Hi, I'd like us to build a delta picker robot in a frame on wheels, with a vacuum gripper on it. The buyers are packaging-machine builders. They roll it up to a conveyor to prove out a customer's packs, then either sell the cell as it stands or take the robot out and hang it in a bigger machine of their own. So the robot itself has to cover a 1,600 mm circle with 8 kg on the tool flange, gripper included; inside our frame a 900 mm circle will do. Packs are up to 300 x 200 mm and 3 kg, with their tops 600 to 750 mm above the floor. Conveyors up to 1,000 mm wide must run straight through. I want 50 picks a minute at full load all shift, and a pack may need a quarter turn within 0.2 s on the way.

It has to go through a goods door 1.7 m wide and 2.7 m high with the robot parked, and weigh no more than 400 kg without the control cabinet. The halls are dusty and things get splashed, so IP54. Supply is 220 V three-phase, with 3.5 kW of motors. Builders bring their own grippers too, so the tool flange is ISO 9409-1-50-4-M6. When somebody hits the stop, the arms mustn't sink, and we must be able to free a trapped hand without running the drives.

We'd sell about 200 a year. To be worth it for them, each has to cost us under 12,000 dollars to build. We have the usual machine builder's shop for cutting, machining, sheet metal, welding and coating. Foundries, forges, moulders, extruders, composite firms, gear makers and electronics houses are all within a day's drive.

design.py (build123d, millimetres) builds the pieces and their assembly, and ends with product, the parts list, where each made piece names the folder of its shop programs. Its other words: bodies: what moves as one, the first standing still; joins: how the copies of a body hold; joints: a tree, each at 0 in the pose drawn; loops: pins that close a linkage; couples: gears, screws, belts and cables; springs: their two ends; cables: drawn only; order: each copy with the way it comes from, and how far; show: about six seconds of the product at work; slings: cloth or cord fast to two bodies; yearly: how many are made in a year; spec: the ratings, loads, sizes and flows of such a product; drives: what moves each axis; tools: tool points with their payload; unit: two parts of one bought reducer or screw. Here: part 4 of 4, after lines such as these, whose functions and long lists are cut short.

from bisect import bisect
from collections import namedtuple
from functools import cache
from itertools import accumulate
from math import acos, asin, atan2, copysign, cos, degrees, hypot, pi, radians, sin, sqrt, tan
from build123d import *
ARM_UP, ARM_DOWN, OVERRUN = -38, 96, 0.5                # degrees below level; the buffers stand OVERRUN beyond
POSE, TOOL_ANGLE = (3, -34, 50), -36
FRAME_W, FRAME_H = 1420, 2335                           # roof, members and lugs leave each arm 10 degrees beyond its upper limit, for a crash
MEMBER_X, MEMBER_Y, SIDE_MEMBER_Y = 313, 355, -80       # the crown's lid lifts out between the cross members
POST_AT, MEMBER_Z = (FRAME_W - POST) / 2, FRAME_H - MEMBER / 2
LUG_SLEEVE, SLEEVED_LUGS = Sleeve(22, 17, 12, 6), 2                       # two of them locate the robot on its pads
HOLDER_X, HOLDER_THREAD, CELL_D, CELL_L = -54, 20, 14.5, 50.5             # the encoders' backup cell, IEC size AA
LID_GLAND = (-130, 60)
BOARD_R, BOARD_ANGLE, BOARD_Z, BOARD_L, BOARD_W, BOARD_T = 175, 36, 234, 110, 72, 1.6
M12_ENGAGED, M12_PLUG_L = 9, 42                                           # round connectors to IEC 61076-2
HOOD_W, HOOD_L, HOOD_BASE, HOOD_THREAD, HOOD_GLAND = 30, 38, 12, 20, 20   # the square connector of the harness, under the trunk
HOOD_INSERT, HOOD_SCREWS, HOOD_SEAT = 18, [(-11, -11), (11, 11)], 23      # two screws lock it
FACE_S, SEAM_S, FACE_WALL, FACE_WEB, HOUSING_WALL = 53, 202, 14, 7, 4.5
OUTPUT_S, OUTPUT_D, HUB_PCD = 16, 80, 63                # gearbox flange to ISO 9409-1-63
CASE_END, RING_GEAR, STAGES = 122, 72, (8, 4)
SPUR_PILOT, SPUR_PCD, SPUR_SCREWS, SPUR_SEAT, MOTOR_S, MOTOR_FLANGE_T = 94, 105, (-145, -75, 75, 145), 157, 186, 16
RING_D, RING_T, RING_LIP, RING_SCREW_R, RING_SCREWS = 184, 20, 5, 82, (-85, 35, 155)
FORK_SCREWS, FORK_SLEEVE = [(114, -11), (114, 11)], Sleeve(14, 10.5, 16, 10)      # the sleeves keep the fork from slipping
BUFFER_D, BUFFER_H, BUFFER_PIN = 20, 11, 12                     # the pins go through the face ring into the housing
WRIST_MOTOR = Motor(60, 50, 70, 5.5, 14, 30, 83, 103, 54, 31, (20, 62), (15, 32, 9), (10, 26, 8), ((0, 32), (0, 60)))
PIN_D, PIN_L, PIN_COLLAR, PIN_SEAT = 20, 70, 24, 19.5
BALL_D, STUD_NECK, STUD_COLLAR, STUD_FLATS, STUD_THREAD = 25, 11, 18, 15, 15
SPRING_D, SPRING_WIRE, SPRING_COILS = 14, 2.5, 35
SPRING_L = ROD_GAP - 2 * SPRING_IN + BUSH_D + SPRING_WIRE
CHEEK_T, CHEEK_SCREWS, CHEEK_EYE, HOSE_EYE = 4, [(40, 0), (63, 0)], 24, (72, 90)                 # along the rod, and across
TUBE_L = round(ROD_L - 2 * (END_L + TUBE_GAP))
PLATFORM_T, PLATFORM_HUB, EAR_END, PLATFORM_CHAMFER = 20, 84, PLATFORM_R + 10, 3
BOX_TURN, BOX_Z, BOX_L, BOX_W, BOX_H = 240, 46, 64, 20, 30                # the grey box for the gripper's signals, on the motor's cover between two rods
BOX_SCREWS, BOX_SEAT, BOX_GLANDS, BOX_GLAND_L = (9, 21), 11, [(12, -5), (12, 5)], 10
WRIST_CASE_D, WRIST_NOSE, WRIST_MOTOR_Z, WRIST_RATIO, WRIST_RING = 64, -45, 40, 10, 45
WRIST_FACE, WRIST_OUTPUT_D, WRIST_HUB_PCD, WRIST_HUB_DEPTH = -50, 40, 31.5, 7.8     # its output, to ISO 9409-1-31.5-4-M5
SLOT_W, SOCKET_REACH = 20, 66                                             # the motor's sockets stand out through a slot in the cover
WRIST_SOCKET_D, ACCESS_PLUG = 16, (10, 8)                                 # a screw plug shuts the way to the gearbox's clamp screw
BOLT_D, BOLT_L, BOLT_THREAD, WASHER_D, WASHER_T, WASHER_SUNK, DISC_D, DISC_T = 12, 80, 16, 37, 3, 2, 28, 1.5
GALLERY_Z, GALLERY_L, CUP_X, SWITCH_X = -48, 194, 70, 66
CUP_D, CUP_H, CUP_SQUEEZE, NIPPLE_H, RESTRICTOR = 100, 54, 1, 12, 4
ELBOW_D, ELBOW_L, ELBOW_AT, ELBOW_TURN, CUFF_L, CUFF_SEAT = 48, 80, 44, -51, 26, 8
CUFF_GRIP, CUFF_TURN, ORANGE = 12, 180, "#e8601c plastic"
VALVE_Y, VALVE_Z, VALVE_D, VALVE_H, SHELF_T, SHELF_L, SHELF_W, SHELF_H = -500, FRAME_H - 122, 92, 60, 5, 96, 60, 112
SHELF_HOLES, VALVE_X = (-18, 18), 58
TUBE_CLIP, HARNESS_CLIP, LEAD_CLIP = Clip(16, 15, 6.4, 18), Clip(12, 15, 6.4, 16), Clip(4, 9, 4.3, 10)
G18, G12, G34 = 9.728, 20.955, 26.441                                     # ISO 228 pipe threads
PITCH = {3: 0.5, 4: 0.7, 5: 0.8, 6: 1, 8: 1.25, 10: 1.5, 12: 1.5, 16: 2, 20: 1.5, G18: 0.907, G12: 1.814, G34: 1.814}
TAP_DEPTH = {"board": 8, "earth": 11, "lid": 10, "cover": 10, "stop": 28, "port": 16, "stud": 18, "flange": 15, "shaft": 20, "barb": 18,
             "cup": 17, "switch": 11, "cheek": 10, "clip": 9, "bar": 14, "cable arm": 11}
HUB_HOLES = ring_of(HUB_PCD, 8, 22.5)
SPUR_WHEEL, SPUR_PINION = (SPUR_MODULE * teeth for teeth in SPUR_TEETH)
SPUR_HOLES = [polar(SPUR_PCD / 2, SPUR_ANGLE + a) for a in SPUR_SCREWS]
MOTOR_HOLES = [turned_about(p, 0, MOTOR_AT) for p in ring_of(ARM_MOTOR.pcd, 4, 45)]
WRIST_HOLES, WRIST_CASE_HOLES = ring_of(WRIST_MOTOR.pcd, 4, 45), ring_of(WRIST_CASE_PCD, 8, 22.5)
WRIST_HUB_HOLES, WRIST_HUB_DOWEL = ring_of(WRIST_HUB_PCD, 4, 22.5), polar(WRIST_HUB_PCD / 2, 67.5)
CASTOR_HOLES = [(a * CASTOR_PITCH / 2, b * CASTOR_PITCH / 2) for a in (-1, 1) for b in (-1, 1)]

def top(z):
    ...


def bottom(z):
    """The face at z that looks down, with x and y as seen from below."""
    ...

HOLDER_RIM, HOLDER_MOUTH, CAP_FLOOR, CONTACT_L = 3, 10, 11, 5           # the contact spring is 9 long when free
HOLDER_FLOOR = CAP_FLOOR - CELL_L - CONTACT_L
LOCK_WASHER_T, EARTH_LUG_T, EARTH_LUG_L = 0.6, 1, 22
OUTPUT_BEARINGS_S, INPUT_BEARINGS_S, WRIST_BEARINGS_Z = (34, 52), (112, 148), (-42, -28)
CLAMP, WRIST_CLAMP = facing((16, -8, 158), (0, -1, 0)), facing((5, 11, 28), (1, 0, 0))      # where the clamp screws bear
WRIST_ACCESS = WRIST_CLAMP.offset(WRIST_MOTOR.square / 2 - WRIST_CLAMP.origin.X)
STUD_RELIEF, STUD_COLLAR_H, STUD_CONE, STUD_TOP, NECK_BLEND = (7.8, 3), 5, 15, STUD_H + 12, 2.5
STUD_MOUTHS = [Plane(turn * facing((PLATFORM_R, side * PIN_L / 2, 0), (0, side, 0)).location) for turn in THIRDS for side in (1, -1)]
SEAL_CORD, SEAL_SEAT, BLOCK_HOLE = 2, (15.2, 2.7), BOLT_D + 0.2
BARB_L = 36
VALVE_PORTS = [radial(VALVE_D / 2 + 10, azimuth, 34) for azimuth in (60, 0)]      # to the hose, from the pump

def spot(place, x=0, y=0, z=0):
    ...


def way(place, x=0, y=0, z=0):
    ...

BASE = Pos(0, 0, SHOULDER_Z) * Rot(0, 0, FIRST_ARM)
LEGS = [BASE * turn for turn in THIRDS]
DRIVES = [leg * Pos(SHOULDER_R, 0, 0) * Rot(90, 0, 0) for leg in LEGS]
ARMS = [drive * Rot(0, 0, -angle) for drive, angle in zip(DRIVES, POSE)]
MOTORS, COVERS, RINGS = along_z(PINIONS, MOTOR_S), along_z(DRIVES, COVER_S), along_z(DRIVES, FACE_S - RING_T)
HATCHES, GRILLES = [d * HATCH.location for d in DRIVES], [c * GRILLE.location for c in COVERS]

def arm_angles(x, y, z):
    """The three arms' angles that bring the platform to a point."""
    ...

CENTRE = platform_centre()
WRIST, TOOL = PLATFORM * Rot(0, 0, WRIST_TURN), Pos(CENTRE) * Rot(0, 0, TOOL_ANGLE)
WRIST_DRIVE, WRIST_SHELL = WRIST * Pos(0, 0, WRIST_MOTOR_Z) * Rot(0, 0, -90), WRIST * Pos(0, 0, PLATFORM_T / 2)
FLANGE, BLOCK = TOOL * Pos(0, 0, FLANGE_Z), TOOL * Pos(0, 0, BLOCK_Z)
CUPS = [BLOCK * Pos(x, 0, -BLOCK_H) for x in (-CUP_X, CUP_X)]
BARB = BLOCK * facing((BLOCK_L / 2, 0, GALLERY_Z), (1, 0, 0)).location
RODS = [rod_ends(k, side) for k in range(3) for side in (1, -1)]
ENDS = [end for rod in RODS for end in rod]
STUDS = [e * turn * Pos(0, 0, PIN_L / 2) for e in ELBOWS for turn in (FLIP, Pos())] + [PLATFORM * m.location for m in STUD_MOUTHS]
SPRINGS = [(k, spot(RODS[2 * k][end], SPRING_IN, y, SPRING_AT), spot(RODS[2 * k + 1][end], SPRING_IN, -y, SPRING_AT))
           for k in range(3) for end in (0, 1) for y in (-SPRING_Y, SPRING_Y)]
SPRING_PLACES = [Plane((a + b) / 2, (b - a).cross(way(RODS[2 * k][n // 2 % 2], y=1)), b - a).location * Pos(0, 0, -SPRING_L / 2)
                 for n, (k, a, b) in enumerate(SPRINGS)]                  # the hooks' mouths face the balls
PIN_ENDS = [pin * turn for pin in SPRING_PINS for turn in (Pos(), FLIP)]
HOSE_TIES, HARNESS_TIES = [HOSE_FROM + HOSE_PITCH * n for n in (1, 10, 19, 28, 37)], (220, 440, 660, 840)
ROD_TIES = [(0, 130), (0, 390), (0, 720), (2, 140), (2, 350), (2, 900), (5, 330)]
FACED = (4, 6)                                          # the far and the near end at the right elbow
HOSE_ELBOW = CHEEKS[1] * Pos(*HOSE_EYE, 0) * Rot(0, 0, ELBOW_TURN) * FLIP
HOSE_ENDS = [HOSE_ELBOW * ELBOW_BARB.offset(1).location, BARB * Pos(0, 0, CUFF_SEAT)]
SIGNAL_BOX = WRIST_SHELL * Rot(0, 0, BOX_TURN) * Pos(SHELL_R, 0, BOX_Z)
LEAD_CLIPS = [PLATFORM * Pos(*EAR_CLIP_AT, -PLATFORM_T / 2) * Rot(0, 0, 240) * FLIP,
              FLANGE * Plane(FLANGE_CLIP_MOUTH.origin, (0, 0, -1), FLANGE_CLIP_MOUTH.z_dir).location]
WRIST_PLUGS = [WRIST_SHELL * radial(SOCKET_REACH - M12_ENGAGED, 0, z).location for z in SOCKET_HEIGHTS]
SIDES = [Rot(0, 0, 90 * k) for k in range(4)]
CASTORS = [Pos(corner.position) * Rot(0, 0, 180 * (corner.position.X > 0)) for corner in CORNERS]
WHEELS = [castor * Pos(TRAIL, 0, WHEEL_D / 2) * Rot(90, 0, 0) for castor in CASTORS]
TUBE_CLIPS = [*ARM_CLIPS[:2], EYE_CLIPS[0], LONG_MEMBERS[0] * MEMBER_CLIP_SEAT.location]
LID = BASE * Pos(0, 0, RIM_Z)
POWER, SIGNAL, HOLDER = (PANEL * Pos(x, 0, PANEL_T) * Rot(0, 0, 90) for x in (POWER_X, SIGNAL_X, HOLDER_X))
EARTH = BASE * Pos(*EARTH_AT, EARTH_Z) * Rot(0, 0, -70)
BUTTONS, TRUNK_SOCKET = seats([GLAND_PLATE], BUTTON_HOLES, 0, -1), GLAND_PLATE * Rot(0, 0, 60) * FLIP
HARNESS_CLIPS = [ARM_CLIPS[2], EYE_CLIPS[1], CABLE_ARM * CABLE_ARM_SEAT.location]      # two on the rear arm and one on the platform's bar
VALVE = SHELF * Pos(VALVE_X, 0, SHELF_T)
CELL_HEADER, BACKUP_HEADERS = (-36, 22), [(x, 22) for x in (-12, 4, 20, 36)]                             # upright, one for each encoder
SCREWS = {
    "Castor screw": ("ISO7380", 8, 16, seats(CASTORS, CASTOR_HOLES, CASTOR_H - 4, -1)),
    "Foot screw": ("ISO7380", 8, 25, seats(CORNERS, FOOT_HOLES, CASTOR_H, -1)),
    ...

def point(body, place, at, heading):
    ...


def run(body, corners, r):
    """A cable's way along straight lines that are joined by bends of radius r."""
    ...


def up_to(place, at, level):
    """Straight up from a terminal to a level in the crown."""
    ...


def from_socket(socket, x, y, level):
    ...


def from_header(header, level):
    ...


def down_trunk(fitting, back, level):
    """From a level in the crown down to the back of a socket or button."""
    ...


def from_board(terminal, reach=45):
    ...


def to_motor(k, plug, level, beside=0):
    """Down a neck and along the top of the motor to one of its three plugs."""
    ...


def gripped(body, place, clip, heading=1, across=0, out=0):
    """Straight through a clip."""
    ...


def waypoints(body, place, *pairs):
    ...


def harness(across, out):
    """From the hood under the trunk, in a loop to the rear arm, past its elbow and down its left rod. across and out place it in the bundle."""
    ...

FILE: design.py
def into_wrist(plug, across):
    """A loop hangs from the rod to the clip on the platform's bar; above the clip the cable stands still."""
    loop = waypoints("platform", Pos(CENTRE) * Pos(across, 0, 0), ((-100, 215, -65), (0.1, -0.3, -0.95)), ((-105, 125, -115), (-0.15, -0.95, 0.25)))
    clamp = gripped("platform", HARNESS_CLIPS[2], HARNESS_CLIP, 1, 0, -across)
    x, y, _ = clamp[-1][1]
    bend = point("platform", Pos(x, y, WRIST_PLUGS[plug].position.Z), (0, 0, -36), (0, 0, 1))
    return [*loop, *clamp, bend, *[point("platform", WRIST_PLUGS[plug], (0, 0, z), (0, 0, -1)) for z in (M12_PLUG_L, M12_ENGAGED)]]


def to_box():
    """Under the rear springs to the clip on the ear, and up through a window of the platform into the grey box."""
    ear = waypoints("platform", Pos(CENTRE), ((-116, 195, 5), (0.3, -0.8, -0.55)), ((-50, 148, -40), (1, -0.15, 0)))
    ear += gripped("platform", LEAD_CLIPS[0], LEAD_CLIP, -1) + waypoints("platform", Pos(CENTRE), ((36, 58, -44), (0.7, -0.7, 0)))
    return ear + [point("platform", SIGNAL_BOX, (*BOX_GLANDS[1], z), (0, 0, 1)) for z in (-BOX_Z - PLATFORM_T - 8, 0)]


def to_switch():
    """From the grey box, in a loop that winds round the gearbox as the wrist turns, and by the flange's clip to the switch."""
    box = [point("platform", SIGNAL_BOX, (*BOX_GLANDS[0], z), (0, 0, -1)) for z in (0, -BOX_Z - PLATFORM_T - 4)]
    loop = waypoints("platform", Pos(CENTRE), ((100, 44, -40), (0.95, 0.3, 0)), ((160, 8, -40), (0, -1, 0)))
    loop.append(point("tool", FLANGE, (75, -8, 42), (-1, 0, 0.15)))
    return box + loop + gripped("tool", LEAD_CLIPS[1], LEAD_CLIP) + [point("tool", FLANGE, (44, 0, -12), (0.45, 0, -1)),
                                                                     point("tool", BLOCK, (SWITCH_X, 0, 24), (0, 0, -1))]


def cable(d, through, finish="black rubber"):
    return {"d": d, "finish": finish, "through": through}


# Supplies, all from the cabinet, which holds the four servo drives, the stop button's safety relay and the vacuum pump:
#   220 V three-phase from drives 1 to 3, 6.6 A rated and 20 A peak: power receptacle, 4 x 1.5 mm2 to each shoulder motor.
#   220 V three-phase from drive 4, 3 A rated and 9 A peak: power receptacle, trunk socket, 4 x 0.75 mm2 along the rear linkage to the wrist motor.
#   24 V brake outputs of drives 1 to 3, 0.8 A each: signal receptacle, a diode on the interface board, brake. The stop button has the drives
#     brake the axes, then cuts their torque; the safety relay opens these three lines, and a 40 V suppressor lets each brake close in 20 ms.
#   24 V release feed, 3 A, which the stop button leaves on: signal receptacle, fuse on the board, one button for each brake under the trunk.
#     The safety relay passes it only while torque is off; the drives then short their motors, so that a freed arm sinks slowly.
#   5 V, 0.2 A from each drive: signal receptacle to the four encoders, with two cores for each motor's thermal protector, which trips its drive.
#   3.6 V from the cell in the connector panel: interface board, a lead to each encoder, so the turn counts outlast a pulled plug.
#   24 V I/O: signal receptacle to the vacuum valve (0.4 A), and from the vacuum switch by way of the grey box on the platform.
#   Earth: power receptacle to the screw in the crown, and on to the frame through the bare seats of the three lugs. Each motor, the one on
#     the platform too, has its own earth core, which is drawn as part of its power cable
#   The cabinet also holds the breakers, and the contacts of the guard that must stand round the open frame.
CABLES = [
    *[cable(8, run("frame", from_socket(POWER, x, y, 262) + to_motor(k, 0, 262), 28)) for k, (x, y) in enumerate(((32, 6), (8, 6), (-34, 6)))],
    *[cable(6, run("frame", from_socket(SIGNAL, x, y, 270) + to_motor(k, 2, 270), 22)) for k, (x, y) in enumerate(((34, 8), (22, 8), (-34, 8)))],
    *[cable(5, run("frame", from_board(f"brake {k + 1}", 30 + 8 * k) + to_motor(k, 1, 252), 18)) for k in range(3)],
    *[cable(3, run("frame", from_header(BACKUP_HEADERS[k], 276) + to_motor(k, 2, 276, 5), 15)) for k in range(3)],
    cable(3, run("frame", from_header(BACKUP_HEADERS[3], 280) + down_trunk(TRUNK_SOCKET * Pos(6, 0, 0), 8, 280), 15)),
    cable(3, run("frame", from_header(CELL_HEADER, 280) + up_to(HOLDER, (0, 0, HOLDER_FLOOR - 3), 280)[::-1], 15)),
    cable(5, run("frame", from_board("supply", 30) + from_socket(SIGNAL, 34, -8, 250)[::-1], 17)),
    *[cable(3, run("frame", from_board("buttons", 40) + down_trunk(button, 18, BOARD_Z + 6), 12)) for button in BUTTONS],
    cable(4, run("frame", from_socket(POWER, -24, -8, 246) + [spot(EARTH, x, 0, LOCK_WASHER_T + 3) for x in (45, 11)], 15), "green plastic"),
    *[cable(d, run("frame", from_socket(*start) + down_trunk(TRUNK_SOCKET * Pos(*at, 0), 8, start[-1]), 22))
      for d, start, at in zip((6.5, 6, 4), ((POWER, -10, 6, 264), (SIGNAL, 10, -8, 264), (SIGNAL, -16, -8, 264)), ((-4, 3), (-1, -5), (3, 5)))],
    # The valve's lead has slack in the crown for lifting the lid.
    cable(4, run("frame", from_socket(SIGNAL, -24, 8, 258) + [spot(BASE, -70, 140, 258), spot(BASE, *LID_GLAND, 258), spot(LID, *LID_GLAND, 48)]
                 + [(MEMBER_X - 40, y, MEMBER_Z) for y in (-110, VALVE_Y - 90)]
                 + [(MEMBER_X - 40, VALVE_Y - 90, VALVE_Z + 50), spot(VALVE, 0, -90, 50), spot(VALVE, 0, -VALVE_D / 2 + 2, 50)], 14)),
    # The harness has pins at the trunk's outlet and sleeves at its loads, so no live pin is ever bare. The hood's gland and the clips take
    # the pull off the plugs; the loops under trunk and platform are 700 and 375 long, and the working range asks 555 and 335.
    cable(6.5, harness(2.9, 0) + into_wrist(0, 2.9)),
    cable(6, harness(-3.3, 0) + into_wrist(1, -3.3)),
    cable(4, harness(-0.5, 4.2) + to_box()),
    cable(4, to_switch(), "grey plastic"),
    # Vacuum: valve, tube under the side member and along the right arm, round the far rod to the elbow, hose, gallery in the block, cups.
    # The pump's own hose plugs into the valve's second port.
    cable(16, [point("frame", VALVE * VALVE_PORTS[0].location, (0, 0, 0), (0, 0, 1)), *gripped("frame", TUBE_CLIPS[3], TUBE_CLIP),
               *waypoints("frame", Pos(MEMBER_X, SIDE_MEMBER_Y, FRAME_H), ((48, -50, -78), (0.05, 0.85, -0.5)), ((28, 60, -170), (-0.35, 0.55, -0.75))),
               point("frame", DRIVES[1], (0, 80, -150), (0, -0.85, 0.5)),
               point("right arm", ARMS[1], (60, -6, -64), (0.75, -0.2, 0.6)),
               *[mark for clip in TUBE_CLIPS[:3] for mark in gripped("right arm", clip, TUBE_CLIP)],
               point("right arm", ARMS[1], (468, -4, -100), (0.15, -0.3, -0.95)),
               point("rod 4", RODS[3][0], (225, 35, 55), (0, 0.95, 0.3)), point("rod 4", RODS[3][0], (160, HOSE_EYE[1], HOSE_EYE[0]), (-1, 0, 0)),
               *[point("rod 4", HOSE_ELBOW, (0, 0, ELBOW_L - z), (0, 0, -1)) for z in (0, 18)]]),
]


# ---- The product
def names(piece, count=1, of=0):
    """The count copies of a piece that belong to leg."""
    return [f"{piece}-{of * count + n + 1}" for n in range(count)]


def every(counts, of=0):
    return [name for piece, count in counts.items() for name in names(piece, count, of)]


def put(what, heading=None, travel=30, then=()):
    """A step of the assembly; then lists the further moves that lead out of the frame."""
    what = [what] if isinstance(what, str) else what
    if then:
        return {"put": what, "path": [list(Vector(heading) * travel), *map(list, then)]}
    return {"put": what, "from": list(heading), "travel": travel} if heading else {"put": what}


def one_by_one(piece, places, travel, first=0):
    """Each copy goes in along the z of its own place."""
    return [put(f"{piece}-{first + n + 1}", way(place, z=1), travel) for n, place in enumerate(places)]

def fasten(kind, lots=1, of=0, then=(), clear=5):
    """The screws of a kind, or one of its equal lots; those that point the same way share a step."""
    _, _, length, places = SCREWS[kind]
    count, steps = len(places) // lots, {}
    for name, place in zip(names(kind, count, of), places[of * count:]):
        steps.setdefault(tuple(round(v, 6) + 0 for v in way(place, z=1)), []).append(name)
    return [put(batch, heading, length + clear, then) for heading, batch in steps.items()]


def group(name, steps, heading=None, travel=30, then=()):
    return [{"group": name, "steps": steps}, put("@" + name, heading, travel, then)]


def thread(male, d, start, end, pitch=0):
    return {"male": male, "d": d, "pitch": pitch or PITCH.get(d, 1.5), "from": list(start), "to": list(end)}


def sockets(d, points, z0, z1):
    return [thread(False, d, (x, y, z0), (x, y, z1)) for x, y in points]


def stem(d, z0, z1):
    return [thread(True, d, (0, 0, z0), (0, 0, z1))]


def m12(male, start, end):
    """The coupling thread of a round connector."""
    return [thread(male, 12, start, end, 1)]


def stud_threads(mouths):
    return [thread(False, 10, m.origin, m.origin - m.z_dir * TAP_DEPTH["stud"]) for m in mouths]


def clamp_thread(seat, d, to_slit):
    return [thread(False, d, seat.offset(-to_slit - 0.75).origin, seat.offset(-to_slit - 3 * d).origin)]


def made(name, material, finish, **more):
    return {name: {"folder": name.lower().replace(" ", "_"), "material": material, "finish": finish, **more}}


def bought(name, finish, grams, material="steel", **more):
    return {"bought": name, "finish": finish, "material": material, "grams": grams, **more}


CREAM, SILVER, BLACK = "#d9cbb2 paint", "#b3a69c paint", "black anodised"
# The castings are A356-T6, the ball studs' bar comes tempered to 800 N/mm2, and the springs are hard-drawn 302 wire
STEEL, CAST, SHEET, BAR, STAINLESS = "mild steel S235", "aluminium A356", "aluminium 5052-H32", "aluminium 6061-T6", "stainless steel 303"
CASTOR = "swivel castor 125 mm with total brake, 250 kg"
GEARBOX = "flange planetary gearbox, size 110, two stages and an offset spur input, 40:1, 3 arcmin, 150 Nm rated, 270 Nm peak, 450 Nm in an emergency stop"
SERVO = "AC servo motor, 100 flange, 220 V 1 kW, 3.18 Nm at 3000 rpm, 5000 rpm top, IP65, with 24 V 8 Nm brake, absolute encoder and thermal protector"
WRIST_GEARBOX = "flange planetary gearbox, size 64, 10:1, sealed preloaded angular-contact bearings, 15 Nm rated, 30 Nm peak, 120 Nm tilting"
WRIST_SERVO = "AC servo motor, 60 flange, 220 V 500 W 3000 rpm, 1.6 Nm, IP65, with absolute encoder, thermal protector and two male M12 sockets"
# Both cups draw from one gallery, each through a fixed restrictor. A 16 m3/h pump then holds 0.6, 0.32 or 0.18 bar of vacuum with two, one or
# no cups covered, and the switch, set to 0.25 bar, tells a held part from a missed one.
CUP = f"suction cup 100 mm with G1/2 nipple, sealing ring and {RESTRICTOR} mm restrictor"
CELL_HOLDER = "panel holder for one AA cell, with screw cap, sealing ring and lock nut M20 x 1.5, IP67"
P_CLIP = "P-clip DIN 3016, stainless steel with EPDM lining, {0.bore} x {0.band}"
TRUNK_CONNECTOR = "square heavy-duty connector with screw locking, 4 power and 13 signal poles, 400 V 10 A, keyed, IP65"
PLUG_THREAD = m12(False, (0, 0, 0), (0, 0, M12_ENGAGED))

PIECES = {
    **{k: v for name in ("Post", "Foot plate", "Post cap", "Roof rail", "Long member", "Short member", "Side member", "Pad", "Corner plate",
                         "Gusset", "Corner block", "Lower rail", "Cleat", "Nut strip", "Valve shelf") for k, v in made(name, STEEL, CREAM).items()},
    **made("Roof", "steel DC01", CREAM), **made("Stop fork", STEEL, "zinc steel"),
    **made("Crown", CAST, SILVER), **made("Drive housing", CAST, SILVER), **made("Motor cover", CAST, SILVER), **made("Upper arm", CAST, SILVER),
    **made("Lid", SHEET, SILVER), **made("Access plate", SHEET, "aluminium"), **made("Grille", SHEET, "aluminium"), **made("Arm plate", SHEET, SILVER),
    **made("Hose plate", SHEET, "aluminium"), **made("Guard plate", SHEET, "aluminium"), **made("Connector panel", SHEET, SILVER),
    **made("Panel gasket", "foam", "black foam"), **made("Access gasket", "foam", "black foam"),
    **made("Cover gasket", "foam", "black foam"),       # all three are closed-cell EPDM
    **made("Trunk", "aluminium 6063-T6", BLACK), **made("Wrist cover", "aluminium 6063-T6", BLACK),
    **made("Gland plate", BAR, BLACK), **made("Wrist cap", BAR, BLACK), **made("Platform", BAR, BLACK, threads=stud_threads(STUD_MOUTHS)),
    **made("Faced rod end", BAR, "aluminium"), **made("Cable arm", BAR, BLACK), **made("Wrist grommet", "rubber EPDM", "black rubber"),
    **made("Tool flange", BAR, BLACK), **made("Face ring", BAR, SILVER), **made("Rod end", BAR, "aluminium"),
    **made("Cross pin", STAINLESS, "stainless steel", threads=stud_threads([top(PIN_L / 2), bottom(-PIN_L / 2)])),
    **made("Spring pin", STAINLESS, "stainless steel"), **made("Tool shaft", STAINLESS, "stainless steel"),
    **made("Shaft foot", STAINLESS, "stainless steel"),
    **made("Ball stud", "stainless steel 420", "stainless steel", threads=stem(10, -STUD_RELIEF[1], -STUD_THREAD)),
    **made("Spring", "stainless steel 304", "stainless steel"),
    **made("Liner", "acetal (POM)", "black plastic"), **made("Spring bush", "acetal (POM)", "black plastic"),
    **made("Gripper block", "acetal (POM)", "#dcc3a2 plastic"),
    **made("Interface board", "FR4", "green"),
    "Castor plate": bought(CASTOR, "zinc steel", 420), "Castor fork": bought(CASTOR, "zinc steel", 520),
    "Castor wheel": bought(CASTOR, "light grey plastic", 200, "PA6"), "Castor tyre": bought(CASTOR, "black rubber", 160, "TPU"),
    "Gearbox case": bought(GEARBOX, "blackened steel", 2900, threads=sockets(5, SPUR_HOLES, CASE_END, CASE_END - 12)),
    "Gearbox output": bought(GEARBOX, "steel", 1300, threads=sockets(6, HUB_HOLES, OUTPUT_S, OUTPUT_S + 15)),
    "Gearbox carrier": bought(GEARBOX, "steel", 220), "Gearbox input": bought(GEARBOX, "steel", 580),
    "Slow planet": bought(GEARBOX, "steel", 41), "Fast planet": bought(GEARBOX, "steel", 50),
    "Output bearing outer": bought(GEARBOX, "steel", 160), "Output bearing inner": bought(GEARBOX, "steel", 170),
    "Input bearing outer": bought(GEARBOX, "steel", 12), "Input bearing inner": bought(GEARBOX, "steel", 12),
    "Gearbox seal": bought(GEARBOX, "black rubber", 25, "rubber NBR"),
    "Spur case": bought(GEARBOX, "aluminium", 850, "aluminium", threads=sockets(8, MOTOR_HOLES, MOTOR_S, MOTOR_S - MOTOR_FLANGE_T)),
    "Spur pinion": bought(GEARBOX, "steel", 490, threads=clamp_thread(CLAMP, 5, 8)),
    "Motor frame": bought(SERVO, "black paint", 1050, "aluminium"), "Motor stator": bought(SERVO, "steel", 1500),
    "Motor winding": bought(SERVO, "copper", 140, "copper"), "Motor rotor": bought(SERVO, "steel", 950),
    "Front bearing outer": bought(SERVO, "steel", 55), "Front bearing inner": bought(SERVO, "steel", 50),
    "Rear bearing outer": bought(SERVO, "steel", 24), "Rear bearing inner": bought(SERVO, "steel", 21),
    "Brake": bought(SERVO, "zinc steel", 620), "Brake disc": bought(SERVO, "brown plastic", 45),
    "Encoder": bought(SERVO, "aluminium", 60, "aluminium"), "Encoder disc": bought(SERVO, "chrome", 5),
    "Encoder cap": bought(SERVO, "black plastic", 40, "PA6"),
    "Wrist gearbox case": bought(WRIST_GEARBOX, "blackened steel", 680, threads=sockets(5, WRIST_HOLES, WRIST_MOTOR_Z, WRIST_MOTOR_Z - 14)
                                 + [thread(False, ACCESS_PLUG[0], WRIST_ACCESS.origin, WRIST_ACCESS.offset(-ACCESS_PLUG[1] - 2).origin, 1)]),
    "Access plug": bought("screw plug DIN 906 M10 x 1, precoated with sealant", "zinc steel", 4,
                          threads=[thread(True, ACCESS_PLUG[0], (0, 0, 0), (0, 0, -ACCESS_PLUG[1]), 1)]),
    "Wrist gearbox output": bought(WRIST_GEARBOX, "steel", 260, threads=sockets(5, WRIST_HUB_HOLES, WRIST_FACE, WRIST_FACE + WRIST_HUB_DEPTH)),
    "Wrist gearbox input": bought(WRIST_GEARBOX, "steel", 90, threads=clamp_thread(WRIST_CLAMP, 4, 5)),
    "Wrist planet": bought(WRIST_GEARBOX, "steel", 22),
    "Wrist bearing outer": bought(WRIST_GEARBOX, "steel", 40), "Wrist bearing inner": bought(WRIST_GEARBOX, "steel", 38),
    "Wrist motor frame": bought(WRIST_SERVO, "black paint", 300, "aluminium",
                                threads=[t for x, z in WRIST_MOTOR.plugs for t in m12(True, (x, SOCKET_REACH - M12_ENGAGED - 1, z), (x, SOCKET_REACH, z))]),
    "Wrist motor stator": bought(WRIST_SERVO, "steel", 480),
    "Wrist motor winding": bought(WRIST_SERVO, "copper", 40, "copper"),
    "Wrist motor rotor": bought(WRIST_SERVO, "steel", 320), "Wrist front bearing outer": bought(WRIST_SERVO, "steel", 16),
    "Wrist front bearing inner": bought(WRIST_SERVO, "steel", 14),
    "Wrist rear bearing outer": bought(WRIST_SERVO, "steel", 10), "Wrist rear bearing inner": bought(WRIST_SERVO, "steel", 9),
    "Wrist encoder": bought(WRIST_SERVO, "aluminium", 35, "aluminium"),
    "Wrist encoder disc": bought(WRIST_SERVO, "chrome", 5), "Wrist encoder cap": bought(WRIST_SERVO, "black plastic", 15, "PA6"),
    "Power receptacle": bought("heavy-duty bulkhead connector 16B, 16 poles and earth, 500 V 16 A, keyed", "grey paint", 190, "aluminium"),
    "Signal receptacle": bought("heavy-duty bulkhead connector 16B, 72 poles, 250 V 10 A, keyed", "grey paint", 190, "aluminium"),
    "Gland": {"bought": "GLAND M12", "finish": "black plastic"},
    "Gland nut": bought("gland lock nut M12 x 1.5", "black plastic", 1, "PA6", threads=sockets(12, [(0, 0)], 0, 5)),
    "Brake button": bought("momentary push button 12 mm with guard collar, 24 V 2 A, IP67", "black plastic", 8, "PA6", threads=stem(12, 0, -9)),
    "Trunk socket": bought(f"{TRUNK_CONNECTOR}: screw-in housing M20, female", "grey paint", 55, "zinc",
                           threads=stem(HOOD_THREAD, 0, -8) + sockets(3, HOOD_SCREWS, HOOD_BASE, HOOD_BASE - 10)),
    "Trunk hood": bought(f"{TRUNK_CONNECTOR}: hood with gland, male", "grey paint", 95, "zinc"),
    "Signal box": bought("sensor junction box with two glands, 24 V, IP67", "#857b74 plastic", 50, "PA6"),
    "Power plug": bought("moulded M12 plug, female, S-coded, 630 V 12 A, IP67", "black plastic", 16, "TPU", threads=PLUG_THREAD),
    "Signal plug": bought("moulded M12 plug, female, A-coded, IP67", "black plastic", 16, "TPU", threads=PLUG_THREAD),
    "Cell holder": bought(CELL_HOLDER, "black plastic", 10, "PA6", threads=stem(HOLDER_THREAD, 0, -12) + stem(HOLDER_THREAD, HOLDER_RIM, HOLDER_MOUTH)),
    "Holder nut": bought(CELL_HOLDER, "black plastic", 1, "PA6", threads=sockets(HOLDER_THREAD, [(0, 0)], 0, 5)),
    "Holder cap": bought(CELL_HOLDER, "black plastic", 4, "PA6", threads=sockets(HOLDER_THREAD, [(0, 0)], HOLDER_RIM, HOLDER_MOUTH)),
    "Holder contact": bought(CELL_HOLDER, "chrome", 0.3),
    "Backup cell": bought("primary cell ER14505, size AA, 3.6 V", "blue plastic", 18),
    "Lid seal": bought("closed-cell EPDM foam strip 5 x 3, self-adhesive", "black foam", 4, "foam"),
    "Gasket spacer": bought("spacer ring 4.2 x 6 x 2", "zinc steel", 0.23),
    "Roof cushion": bought("self-adhesive rubber buffer 30 x 30", "black rubber", 25, "rubber"),
    "Crown filter": bought("filter mat G3, 4 mm, self-adhesive", "black foam", 1, "foam"),
    "Cover filter": bought("filter strip G3, 4 mm, self-adhesive", "black foam", 1, "foam"),
    "Buffer": bought("stop pin 12 x 34 with thread M12 x 1.5, class 10.9, head 17 x 11 in a 1.5 mm polyurethane jacket", "black plastic", 50,
                     threads=stem(BUFFER_PIN, -RING_T + 2, -RING_T - FACE_WALL)),
    "Rod tube": bought(f"carbon fibre tube 22 x 18 x {TUBE_L}", "black plastic", 172, "carbon fibre"),
    "Cup nipple": bought(CUP, BLACK, 130, "aluminium", threads=stem(G12, 0, 13)), "Suction cup": bought(CUP, "#1673b4 rubber", 85, "silicone"),
    "Hose barb": bought("swivel hose barb G3/4 x 32 with sealing ring", "stainless steel", 170, "stainless steel 304", threads=stem(G34, 0, -14)),
    "Hose cuff": bought("hose cuff 32 with toggle clamp", "black plastic", 30, "PA6"),
    "Hose": bought("ribbed polyurethane vacuum hose 32 x 40", ORANGE, 600, "TPU"),
    "Hose elbow": bought("hose elbow 32 mm to push-in 16 mm, with mounting thread M8", "black plastic", 95, "PA6", threads=sockets(8, [(0, 0)], 0, 15)),
    "Elbow cuff": bought("hose cuff 32 with ear clamp", ORANGE, 22, "PVC"),
    "Vacuum switch": bought("adjustable vacuum switch G1/8 with sealing ring and M8 plug, 24 V PNP", "black plastic", 25, "PA6", threads=stem(G18, 0, -8)),
    "Vacuum valve": bought("3/2 vacuum valve with filter, 24 V 10 W", "black paint", 750, "aluminium",
                           threads=sockets(6, [(0, y) for y in SHELF_HOLES], 0, 12)),
    "Hose tie": bought("cable tie 4.8 x 250", "white plastic", 2, "PA6"), "Harness tie": bought("cable tie 4.8 x 160", "white plastic", 1, "PA6"),
    "Rod tie": bought("cable tie 4.8 x 120", "white plastic", 1, "PA6"),
    **{name: bought(P_CLIP.format(clip), "black plastic", grams, "stainless steel 304")
       for name, clip, grams in (("Tube clip", TUBE_CLIP, 9), ("Harness clip", HARNESS_CLIP, 8), ("Lead clip", LEAD_CLIP, 2))},
    "Packet": bought("sample packet", "#e3d9d2 plastic", 250, "card", prop=True),
    **{name: bought(f"hollow dowel, hardened and ground, {size.d} m6 x {size.bore} x {size.length}", "blackened steel", grams)
       for name, size, grams in (("Lug sleeve", LUG_SLEEVE, 14), ("Fork sleeve", FORK_SLEEVE, 8))},
    "Neck dowel": {"bought": "ISO2338 8x20"}, "Hub dowel": {"bought": "ISO2338 6x16"}, "Tool dowel": {"bought": "ISO2338 6x16"},
    "Flange dowel": {"bought": "ISO2338 5x12"}, "E-clip": {"bought": "DIN6799 5", "finish": "stainless steel"},
    "Earth lock washer": bought("serrated lock washer DIN 6798 A M5", "zinc steel", 0.25),
    "Earth lug": bought("crimp ring terminal M5, 2.5 mm2", "copper", 2, "copper"),
    "Block seal": {"bought": f"ORING {BOLT_D}x{SEAL_CORD}", "finish": "black rubber"},
    "Block washer": bought("washer ISO 7093 M12, 13 x 37 x 3", "zinc steel", 22),
    "Disc spring": bought("disc spring DIN 2093, 28 x 12.2 x 1.5, 2.25 high", "blackened steel", 6),
    "Block screw": bought("shoulder screw ISO 7379 12 x 80, M10", "blackened steel", 96, threads=stem(10, -BOLT_L, -BOLT_L - BOLT_THREAD)),
    **{kind: {"bought": f"{standard} M{d}x{length}"} for kind, (standard, d, length, _) in SCREWS.items()},
}

# The parts of each bought unit, by the body that carries them.
GEARBOX_FIXED = {"Gearbox case": 1, "Gearbox seal": 1, "Output bearing outer": 2, "Input bearing outer": 2}
GEARBOX_OUT = {"Gearbox output": 1, "Output bearing inner": 2, "Slow planet": 3}
GEARBOX_MID, GEARBOX_IN = {"Gearbox carrier": 1, "Fast planet": 3}, {"Gearbox input": 1, "Input bearing inner": 2}
SERVO_FIXED = {"Motor frame": 1, "Motor stator": 1, "Motor winding": 2, "Front bearing outer": 1, "Rear bearing outer": 1, "Brake": 1, "Encoder": 1,
               "Encoder cap": 1}
SERVO_ROTOR = {"Motor rotor": 1, "Front bearing inner": 1, "Rear bearing inner": 1, "Brake disc": 1, "Encoder disc": 1}
WRIST_FIXED, WRIST_IN = {"Wrist gearbox case": 1, "Wrist bearing outer": 2}, {"Wrist gearbox input": 1}
WRIST_OUT = {"Wrist gearbox output": 1, "Wrist bearing inner": 2, "Wrist planet": 3}
WRIST_SERVO_FIXED = {"Wrist motor frame": 1, "Wrist motor stator": 1, "Wrist motor winding": 2, "Wrist front bearing outer": 1,
                     "Wrist rear bearing outer": 1, "Wrist encoder": 1, "Wrist encoder cap": 1}
WRIST_SERVO_ROTOR = {"Wrist motor rotor": 1, "Wrist front bearing inner": 1, "Wrist rear bearing inner": 1, "Wrist encoder disc": 1}
LEG_NAMES = ("left", "right", "rear")
ARM_PARTS = {"Upper arm": 1, "Arm plate": 2, "Plate screw": 4, "Hub screw": 7, "Hub dowel": 1, "Stop fork": 1, "Stop screw": 2, "Cross pin": 1,
             "Ball stud": 2, "Fork sleeve": 2}
ARM_EXTRAS = [[], [*names("Tube clip", 3), "Clip screw-1"], [*names("Harness clip", 2), "Clip screw-2"]]
ROD_PARTS = {"Rod tube": 1, "Liner": 2, "Spring pin": 2, "Spring bush": 4, "E-clip": 4}
END_NAMES = [f"Faced rod end-{FACED.index(n) + 1}" if n in FACED else f"Rod end-{n + 1 - bisect(FACED, n)}" for n in range(len(ENDS))]
ROD_EXTRAS = {2: ["Guard plate-1", *names("Rod plate screw", 2)],
              3: ["Hose plate-1", *names("Rod plate screw", 2, 1), "Hose elbow-1", "Elbow screw-1", "Elbow cuff-1", "Hose-1"]}
TIES_ON = [[f"Rod tie-{n + 1}" for n, (rod, _) in enumerate(ROD_TIES) if rod == k] for k in range(6)]
TIES_ON[3] += names("Hose tie", len(HOSE_TIES))
TIES_ON[4] += names("Harness tie", len(HARNESS_TIES))

# Each spring hangs between two rods, and is listed with the first; so is the hose, whose loop bends between its rod and the gripper
BODIES = {
    "frame": ["Post-1"],
    **{f"{leg} arm": every({**GEARBOX_OUT, **ARM_PARTS}, k) + ARM_EXTRAS[k] for k, leg in enumerate(LEG_NAMES)},
    **{f"{leg} carrier": every(GEARBOX_MID, k) for k, leg in enumerate(LEG_NAMES)},
    **{f"{leg} input": every(GEARBOX_IN, k) for k, leg in enumerate(LEG_NAMES)},
    **{f"{leg} rotor": every({**SERVO_ROTOR, "Spur pinion": 1, "Clamp screw": 1}, k) for k, leg in enumerate(LEG_NAMES)},
    **{f"rod {k + 1}": every(ROD_PARTS, k) + END_NAMES[2 * k:2 * k + 2] + TIES_ON[k] + names("Spring", 4, k // 2) * (k % 2 == 0)
       + ROD_EXTRAS.get(k, []) for k in range(6)},
    "platform": every({"Platform": 1, "Wrist cover": 1, "Wrist cap": 1, "Wrist gearbox screw": 8, "Wrist motor screw": 4, "Wrist cover screw": 3,
                       "Wrist cap screw": 3, "Blanking screw": 2, "Lead clip": 1, "Lead clip screw": 1, "Wrist grommet": 1, "Access plug": 1,
                       "Cable arm": 1, "Cable arm screw": 2, "Power plug": 1, "Signal plug": 1, "Signal box": 1, "Box screw": 2,
                       **WRIST_FIXED, **WRIST_SERVO_FIXED}) + names("Ball stud", 6, 1) + ["Harness clip-3", "Clip screw-3"],
    "wrist rotor": every({**WRIST_IN, **WRIST_SERVO_ROTOR, "Wrist clamp screw": 1}),
    "tool": every({**WRIST_OUT, "Tool flange": 1, "Flange dowel": 1, "Flange screw": 4, "Tool dowel": 1, "Tool shaft": 1, "Tool screw": 4,
                   "Shaft foot": 1, "Gripper block": 1, "Block seal": 2, "Block washer": 1, "Disc spring": 2, "Block screw": 1,
                   "Cup nipple": 2, "Suction cup": 2, "Hose barb": 1, "Hose cuff": 1, "Vacuum switch": 1})
    + ["Lead clip-2", "Lead clip screw-2"],
    "packet": ["Packet-1"],
    **{f"fork {k + 1}": names("Castor fork", 1, k) for k in range(4)},
    **{f"wheel {k + 1}": every({"Castor wheel": 1, "Castor tyre": 1}, k) for k in range(4)},
}


def joint(name, kind, on, moves, place, axis=(0, 0, 1), **more):
    return {"name": name, "type": kind, "on": on, "moves": moves, "at": list(place.position), "axis": list(way(place, *axis)), **more}


# The sockets are snapped on, and the springs take up their play; they swing 50 degrees sideways, and the controller keeps the three shoulders
# together within that. The wrist turns a full turn each way. This gripper is alike at both ends, so its program needs a quarter turn each
# way, and its hose is cut for that.
JOINTS = [
    *[joint(f"{leg} shoulder", "hinge", "frame", f"{leg} arm", DRIVES[k] * Pos(0, 0, OUTPUT_BEARINGS_S[1]), (0, 0, -1),
            range=[ARM_UP - POSE[k], ARM_DOWN - POSE[k]]) for k, leg in enumerate(LEG_NAMES)],
    *[joint(f"{leg} carrier", "hinge", "frame", f"{leg} carrier", DRIVES[k] * Pos(0, 0, 80), (0, 0, -1)) for k, leg in enumerate(LEG_NAMES)],
    *[joint(f"{leg} input", "hinge", "frame", f"{leg} input", DRIVES[k] * Pos(0, 0, INPUT_BEARINGS_S[0] + 3), (0, 0, -1)) for k, leg in enumerate(LEG_NAMES)],
    *[joint(f"{leg} rotor", "hinge", "frame", f"{leg} rotor", MOTORS[k] * Pos(0, 0, 9), (0, 0, -1)) for k, leg in enumerate(LEG_NAMES)],
    *[joint(f"elbow {k + 1}", "ball", f"{LEG_NAMES[k // 2]} arm", f"rod {k + 1}", RODS[k][0]) for k in range(6)],
    joint("ankle", "ball", "rod 1", "platform", RODS[0][1]),
    joint("wrist", "hinge", "platform", "tool", TOOL * Pos(0, 0, WRIST_BEARINGS_Z[1]), range=[-360, 360]),
    # The packet only sticks to the cup, by vacuum, and comes away downward.
    joint("packet", "slide", "tool", "packet", CUPS[0] * Pos(0, 0, -NIPPLE_H - CUP_H), (0, 0, -1), range=[0, 40], loose=True),
    joint("wrist rotor", "hinge", "platform", "wrist rotor", WRIST_DRIVE * Pos(0, 0, 6)),
    *[joint(f"swivel {k + 1}", "hinge", "frame", f"fork {k + 1}", CASTORS[k] * Pos(0, 0, 138),
            holds_by=[f"Castor plate-{k + 1}", f"Castor fork-{k + 1}"]) for k in range(4)],
    *[joint(f"wheel {k + 1}", "hinge", f"fork {k + 1}", f"wheel {k + 1}", WHEELS[k], holds_by=[f"Castor fork-{k + 1}", f"Castor wheel-{k + 1}"])
      for k in range(4)],
]

JOINS = [
    # MIG fillets and plug welds on the frame
    *[[f"{piece}-{k + 1}", f"Post-{k + 1}", "weld"] for k in range(4) for piece in ("Foot plate", "Post cap", "Corner plate")],
    *[[f"Roof rail-{k + 1}", f"Post-{(k + end) % 4 + 1}", "weld"] for k in range(4) for end in (0, 1)],
    *[[piece, other, "weld"] for piece, post in (("Corner block-1", "Post-1"), ("Gusset-1", "Post-2")) for other in (post, "Roof rail-1")],
    *[[member, rail, "weld"] for member in names("Long member", 2) for rail in ("Roof rail-1", "Roof rail-3")],
    *[["Short member-1", member, "weld"] for member in names("Long member", 2)], ["Valve shelf-1", "Long member-1", "weld"],
    *[[side, other, "weld"] for k in range(2) for side in names("Side member", 2, k) for other in (f"Long member-{k + 1}", f"Roof rail-{2 * k + 2}")],
    *[[strip, f"Post-{k + 1}", "weld"] for k in range(4) for strip in names("Nut strip", 2, k)],
    *[[strip, f"Lower rail-{k + 1}", "weld"] for k in range(4) for strip in names("Nut strip", 4, k + 2)],
    *[[f"Roof cushion-{k + 1}", f"Long member-{k + 1}", "glue"] for k in range(2)],
    *[[pad, member, "weld"] for pad, member in zip(names("Pad", 3), ("Long member-2", "Long member-1", "Short member-1"))],
    *[[f"Lug sleeve-{k + 1}", f"Pad-{k + 1}", "press"] for k in range(SLEEVED_LUGS)],
    *[[f"Fork sleeve-{k + 1}", f"Upper arm-{k // 2 + 1}", "press"] for k in range(6)],
    *[[f"Crown filter-{k + 1}", "Crown-1", "glue"] for k in range(3)], *[[f"Cover filter-{k + 1}", f"Motor cover-{k + 1}", "glue"] for k in range(3)],
    ["Lid seal-1", "Crown-1", "glue"],
    *[[f"Neck dowel-{k + 1}", f"Drive housing-{k // 2 + 1}", "press"] for k in range(6)],
    *[[f"Hub dowel-{k + 1}", f"Upper arm-{k + 1}", "press"] for k in range(3)],
    ["Flange dowel-1", "Tool flange-1", "press"], ["Tool dowel-1", "Tool shaft-1", "press"],
    *[[f"Spur pinion-{k + 1}", f"Motor rotor-{k + 1}", "clamp"] for k in range(3)], ["Wrist gearbox input-1", "Wrist motor rotor-1", "clamp"],
    *[[f"Cross pin-{k + 1}", f"Upper arm-{k + 1}", "glue"] for k in range(3)],
    *[[end, f"Rod tube-{k // 2 + 1}", "glue"] for k, end in enumerate(END_NAMES)],
    *[[f"{piece}-{k + 1}", end, how] for k, end in enumerate(END_NAMES) for piece, how in (("Liner", "snap"), ("Spring pin", "glue"))],
    *[[name, f"Rod tube-{k + 1}", "tie"] for k in range(6) for name in TIES_ON[k]], *[[name, "Hose-1", "tie"] for name in TIES_ON[3]],
    ["Hose cuff-1", "Hose barb-1", "clamp"], ["Elbow cuff-1", "Hose-1", "clamp"],
]

Z_UP, Z_DOWN = (0, 0, 1), (0, 0, -1)


def frame_steps():
    posts = [step for k in range(4) for step in group(f"post {k + 1}", [put(f"Post-{k + 1}"), put(names("Nut strip", 2, k), Z_DOWN, 160)], Z_UP)]
    # The members and pads are welded up first, and the pads machined, before this cradle goes between the rails.
    cradle = [put(names("Long member", 2)), put(["Short member-1", *names("Side member", 4)], Z_UP, 80), put(names("Pad", 3), Z_DOWN),
              put("Valve shelf-1", Z_DOWN, 60)]
    weldment = [put(names("Foot plate", 4)), *posts, put(names("Roof rail", 4), Z_UP, 90), put(names("Post cap", 4), Z_UP),
                *group("cradle", cradle, Z_UP, 170),
                put(["Gusset-1", "Corner block-1"], Z_DOWN),
                *[put(f"Corner plate-{k + 1}", way(side, -1, -1), 60) for k, side in enumerate(SIDES)]]
    castors = [put(every({"Castor plate": 1, "Castor fork": 1, "Castor wheel": 1, "Castor tyre": 1}, k), Z_DOWN) for k in range(4)]
    sills = []
    for k, side in enumerate(SIDES):
        out, strips = [way(side, y=-1) * 250], names("Nut strip", 4, k + 2)
        rail = [put(f"Lower rail-{k + 1}"), put(strips[:2], way(side, x=-1), 60), put(strips[2:], way(side, x=1), 60)]
        sills += [*group(f"rail {k + 1}", rail, Z_UP, 10, out), put(names("Cleat", 2, k), Z_UP, 10, out), *fasten("Cleat screw", 4, k, out)]
    bolts = [step for k, castor in enumerate(CASTORS) for n in range(4)
             for step in fasten("Castor screw", 16, 4 * k + n, [way(castor, y=CASTOR_HOLES[n][1]) * 150])]
    return [*group("weldment", weldment), *sills, *fasten("Foot screw"), *castors, *bolts, put(names("Lug sleeve", SLEEVED_LUGS), Z_DOWN)]


def drive_steps(k):
    front, back, under = way(DRIVES[k], z=-1), way(DRIVES[k], z=1), way(HATCHES[k], z=1)
    motor = [put(every({**SERVO_FIXED, **SERVO_ROTOR}, k)), put(names("Spur pinion", 1, k), front, 45), *fasten("Clamp screw", 3, k)]
    return [put(names("Drive housing", 1, k)), put(every({**GEARBOX_FIXED, **GEARBOX_OUT, **GEARBOX_MID, **GEARBOX_IN}, k), front, 110),
            *fasten("Gearbox screw", 3, k),
            put(names("Spur case", 1, k), back, 100), *fasten("Spur case screw", 3, k), *group(f"motor {k + 1}", motor, back, 90),
            *fasten("Motor screw", 3, k), put(names("Access gasket", 1, k), under), put(names("Gasket spacer", 2, 9 + k), under),
            put(names("Access plate", 1, k), under),
            *fasten("Access screw", 3, k), put(names("Neck dowel", 2, k), Z_UP)]


def base_steps():
    trunk = [put("Gland plate-1"), put(every({"Trunk socket": 1, "Brake button": 3}), Z_DOWN), put("Trunk-1", Z_UP), *fasten("Gland plate screw")]
    panel = [put("Connector panel-1"), put(["Power receptacle-1", "Signal receptacle-1"], Z_DOWN), *fasten("Receptacle screw"),
             put(["Cell holder-1", "Holder contact-1"], Z_DOWN, 55), put("Holder nut-1", Z_UP, 55), put("Backup cell-1", Z_DOWN, 55),
             put("Holder cap-1", Z_DOWN)]
    lid = [put("Lid-1"), put("Gland-1", Z_UP), put("Gland nut-1", Z_DOWN)]
    return [put("Crown-1"), *[step for k in range(3) for step in group(f"drive {k + 1}", drive_steps(k), Z_DOWN, 40)], *fasten("Neck screw"),
            *group("trunk", trunk, Z_DOWN, 400), *fasten("Trunk screw"),
            put("Panel gasket-1", Z_DOWN), put(names("Gasket spacer", 6, 4), Z_DOWN), *group("panel", panel, Z_DOWN, 50), *fasten("Panel screw"),
            *[put(f"Crown filter-{k + 1}", way(leg, x=-1), 110, [(0, 0, 80)]) for k, leg in enumerate(LEGS)],
            put("Earth lock washer-1", Z_UP, 80), put("Earth lug-1", Z_UP, 80), *fasten("Earth screw"),
            put("Interface board-1", Z_UP, 80), *fasten("Board screw"), put("Lid seal-1", Z_UP), *group("lid", lid, Z_UP, 40), *fasten("Lid screw")]


def arm_steps(k):
    front, back = way(DRIVES[k], z=-1), way(DRIVES[k], z=1)
    clips = [put(ARM_EXTRAS[k][:-1], front), *fasten("Clip screw", 3, k - 1)] if k else []
    arm = [put(names("Upper arm", 1, k)), put(names("Cross pin", 1, k), back, 60), *one_by_one("Ball stud", STUDS[2 * k:2 * k + 2], 20, 2 * k),
           put(names("Hub dowel", 1, k), back), put(f"Arm plate-{2 * k + 1}", back), put(f"Arm plate-{2 * k + 2}", front), *clips,
           *fasten("Plate screw", 3, k), put(names("Fork sleeve", 2, k), back), put(names("Stop fork", 1, k), back), *fasten("Stop screw", 3, k)]
    out = [(0, 0, -500), way(LEGS[k], x=1) * 900]
    return [put(names("Face ring", 1, k), front, 40, out), *fasten("Ring screw", 3, k, out, 35), put(names("Buffer", 2, k), front, 55, out),
            *group(f"arm {k + 1}", arm, front, 20, out), *fasten("Hub screw", 3, k, out, 35)]


def platform_steps():
    flange = [put("Tool flange-1"), put("Flange dowel-1", Z_UP)]
    return [put("Platform-1"), *one_by_one("Ball stud", STUDS[6:], 20, 6), put(every({**WRIST_FIXED, **WRIST_OUT, **WRIST_IN}), Z_UP, 90),
            *fasten("Wrist gearbox screw"),
            put(every({**WRIST_SERVO_FIXED, **WRIST_SERVO_ROTOR}), Z_UP, 40), *fasten("Wrist motor screw"), *fasten("Wrist clamp screw", clear=30),
            put("Access plug-1", way(WRIST, x=1)), put("Wrist grommet-1", way(WRIST, x=1), 60), put("Wrist cover-1", Z_UP, 140),
            *fasten("Wrist cover screw"), *fasten("Blanking screw"), put("Wrist cap-1", Z_UP),
            *fasten("Wrist cap screw"), *group("flange", flange, Z_DOWN), *fasten("Flange screw", clear=20),
            *one_by_one("Lead clip", LEAD_CLIPS, 20), *fasten("Lead clip screw")]


def liner_steps(*ends):
    """Each liner clicks onto its ball, before the rod end goes over it."""
    return [put(f"Liner-{n + 1}", way(ENDS[n], x=-1), 20) for n in ends]


def rod_steps(k):
    ends = []
    for n in (2 * k, 2 * k + 1):
        bushes = [step for m in (2 * n, 2 * n + 1)
                  for step in (put(f"Spring bush-{m + 1}", way(PIN_ENDS[m], z=1), 20), put(f"E-clip-{m + 1}", way(PIN_ENDS[m], x=-1), 12))]
        end = [put(END_NAMES[n]), put(f"Spring pin-{n + 1}", way(ENDS[n], y=1), 45), *bushes]
        if n in FACED:
            end += [put(ROD_EXTRAS[k][0], way(ENDS[n], x=-1)), *fasten("Rod plate screw", 2, FACED.index(n))]
        if n == FACED[1]:
            end += [put("Hose elbow-1", way(ENDS[n], x=1)), *fasten("Elbow screw"), put("Elbow cuff-1", way(HOSE_ENDS[0], z=1), 40)]
        ends += group(f"end {n + 1}", end, way(ENDS[n], z=-1), 40)
    return group(f"rod {k + 1}", [put(f"Rod tube-{k + 1}"), *ends], way(RODS[k][0], x=-1), 30, [(-100, -150, -130), (0, -900, 0)] * (k == 3))


def linkage_steps():
    """Pair by pair; each spring is hooked sideways over one bush, and drawn over the other with a puller. The platform comes to the first rod."""
    springs = [put(f"Spring-{n + 1}", way(place, x=1), SPRING_D) for n, place in enumerate(SPRING_PLACES)]
    platform = group("platform", platform_steps() + liner_steps(*range(1, 12, 2)), way(RODS[0][1], x=1), 20)
    return [*liner_steps(*range(0, 12, 2)), *rod_steps(0), *platform, *rod_steps(1), *springs[:4],
            *rod_steps(2), *rod_steps(3), *springs[4:8], *rod_steps(4), *rod_steps(5), *springs[8:]]


def gripper_steps():
    block = [put("Gripper block-1"), *[put(every({"Cup nipple": 1, "Suction cup": 1}, k), Z_DOWN) for k in range(2)],
             put("Hose barb-1", way(BARB, z=1)), put("Hose cuff-1", way(BARB, z=1), 40), put("Vacuum switch-1", Z_UP),
             put("Block seal-1", Z_UP), put("Block seal-2", Z_DOWN)]
    screw = [put("Block screw-1"), *[put(name, Z_UP, 100) for name in ("Disc spring-2", "Disc spring-1", "Block washer-1")]]
    return [*group("shaft", [put("Tool shaft-1"), put("Tool dowel-1", Z_UP)], Z_DOWN), *fasten("Tool screw"), put("Shaft foot-1", Z_DOWN),
            *group("gripper", block, Z_DOWN), *group("block screw", screw, Z_DOWN, 100)]


def cover_steps(k):
    back, under, out = way(DRIVES[k], z=1), way(GRILLES[k], z=1), way(SIDES[k + 1], y=1) * 900
    cover = [put(names("Motor cover", 1, k)), {"put": names("Cover filter", 1, k), "path": [list(under * -12), list(back * -200)]},
             put(names("Grille", 1, k), under), *fasten("Grille screw", 3, k)]
    return [put(names("Cover gasket", 1, k), back, 145), put(names("Gasket spacer", 6, k), back, 145), *group(f"cover {k + 1}", cover, back, 145),
            *fasten("Cover screw", 3, k, [back * 200, (0, 0, -300), out])]


ORDER = [
    *frame_steps(), put("Vacuum valve-1", (1, 0, 0), 90), *fasten("Valve screw"),
    {"group": "base", "steps": base_steps()}, {"put": ["@base"], "path": [[0, 0, -400], [0, -1400, 0]]}, *fasten("Lug bolt"),
    *[step for k in range(3) for step in arm_steps(k)], *[step for k in range(3) for step in cover_steps(k)],
    *linkage_steps(), *gripper_steps(), put("Trunk hood-1", Z_DOWN), *fasten("Hood screw", clear=20),
    put(["Power plug-1", "Signal plug-1"], way(WRIST, x=1)), put("Cable arm-1", Z_DOWN), *fasten("Cable arm screw"),
    *one_by_one("Harness clip", HARNESS_CLIPS[2:], 20, 2), *fasten("Clip screw", 3, 2), put("Tube clip-4", (1, 0, 0)), *fasten("Tube clip screw"),
    put("Signal box-1", way(SIGNAL_BOX, x=1), 120), *fasten("Box screw", clear=120),
    {"put": ["Hose-1"], "in_place": "tied"}, {"put": [name for ties in TIES_ON for name in ties], "in_place": "tied"},
    put(names("Roof cushion", 2), Z_UP), put("Roof-1", Z_UP, 40), *fasten("Roof screw"), put("Packet-1", Z_DOWN),
]


def go(x, y, z, turn, seconds):
    return {"move": {**{f"{leg} shoulder": round(a - rest, 1) for leg, a, rest in zip(LEG_NAMES, arm_angles(x, y, z), POSE)}, "wrist": turn},
            "seconds": seconds}


SPUR_RATIO = SPUR_WHEEL / SPUR_PINION
SHOULDER_RATIO, GEAR_EFFICIENCY, SHOULDER_RPM = round(SPUR_RATIO * STAGES[0] * STAGES[1]), 0.92, 4000     # the top speed of a stroke
GEARBOX_PEAK, WRIST_PEAK = 270, 30                      # the drives hold the motors' peak to what the gearboxes bear

product = {
    "name": "Delta picker in a wheeled frame",
    "yearly": 200,
    "pieces": PIECES,
    "bodies": BODIES,
    "joins": JOINS,
    "joints": JOINTS,
    "loops": [{"between": [f"rod {k + 1}", "platform"], "type": "ball", "at": list(RODS[k][1].position), "axis": list(way(RODS[k][1], z=1))}
              for k in range(1, 6)],

    "couples": [
        *[{"follows": f"{leg} carrier", "drive": f"{leg} shoulder", "ratio": STAGES[1],
           "between": [f"Gearbox carrier-{k + 1}", f"Slow planet-{3 * k + 1}"], "unit": True} for k, leg in enumerate(LEG_NAMES)],
        *[{"follows": f"{leg} input", "drive": f"{leg} carrier", "ratio": STAGES[0],
           "between": [f"Gearbox input-{k + 1}", f"Fast planet-{3 * k + 1}"], "unit": True} for k, leg in enumerate(LEG_NAMES)],
        *[{"follows": f"{leg} rotor", "drive": f"{leg} input", "ratio": -SPUR_RATIO,
           "between": [f"Spur pinion-{k + 1}", f"Gearbox input-{k + 1}"], "unit": True} for k, leg in enumerate(LEG_NAMES)],
        {"follows": "wrist rotor", "drive": "wrist", "ratio": WRIST_RATIO, "between": ["Wrist gearbox input-1", "Wrist planet-1"], "unit": True},
    ],
    # Anywhere in the working cylinder, weight and payload ask 92 Nm of a shoulder at most, and 267 Nm while the platform gains 10 m/s2.
    "drives": [
        *[{"joint": f"{leg} shoulder", "by": [f"Motor stator-{k + 1}", f"Motor rotor-{k + 1}"], "rated": int(3.18 * SHOULDER_RATIO * GEAR_EFFICIENCY),
           "peak": GEARBOX_PEAK, "speed": SHOULDER_RPM * 6 // SHOULDER_RATIO, "brake": True} for k, leg in enumerate(LEG_NAMES)],
        {"joint": "wrist", "by": ["Wrist motor stator-1", "Wrist motor rotor-1"], "rated": 15, "peak": WRIST_PEAK, "speed": 3000 * 6 // WRIST_RATIO,
         "brake": False},
    ],
    # The 8 kg count from the flange, gripper included.
    "tools": [{"on": "Tool flange-1", "at": list(FLANGE.position), "payload_kg": 8}],
    "springs": [{"copy": f"Spring-{n + 1}", "from": [f"rod {2 * k + 1}", list(spot(place))], "to": [f"rod {2 * k + 2}", list(spot(place, z=SPRING_L))]}
                for n, ((k, _, _), place) in enumerate(zip(SPRINGS, SPRING_PLACES))],
    "slings": [["Hose-1", "rod 4", "tool"]],            # the hose is tied to the rod and clamped on the gripper, and hangs limp between them
    "cables": CABLES,
    "order": ORDER,
    "show": [go(250, -330, 1130, 0, 0.7), go(250, -330, 900, 0, 0.5), go(250, -330, 1130, 0, 0.5), go(-330, 150, 1130, 80, 0.9),
             go(-330, 150, 760, 80, 0.6), go(-330, 150, 1130, 80, 0.6),
             go(260, 300, 1130, -54, 0.9), go(260, 300, 800, -54, 0.5), go(260, 300, 1130, -54, 0.5), go(*CENTRE, 0, 0.9)],
    "spec": {"grams": 72000 + 260000 + 4000, "volts": 220, "watts": 3500, "ip": 54,
             "flows": [{"of": "air", "bar": 0.6, "in": list(spot(cup, z=-NIPPLE_H - 5)), "out": list(spot(BARB, z=BARB_L - 3)), "bore": RESTRICTOR}
                       for cup in CUPS]},
}
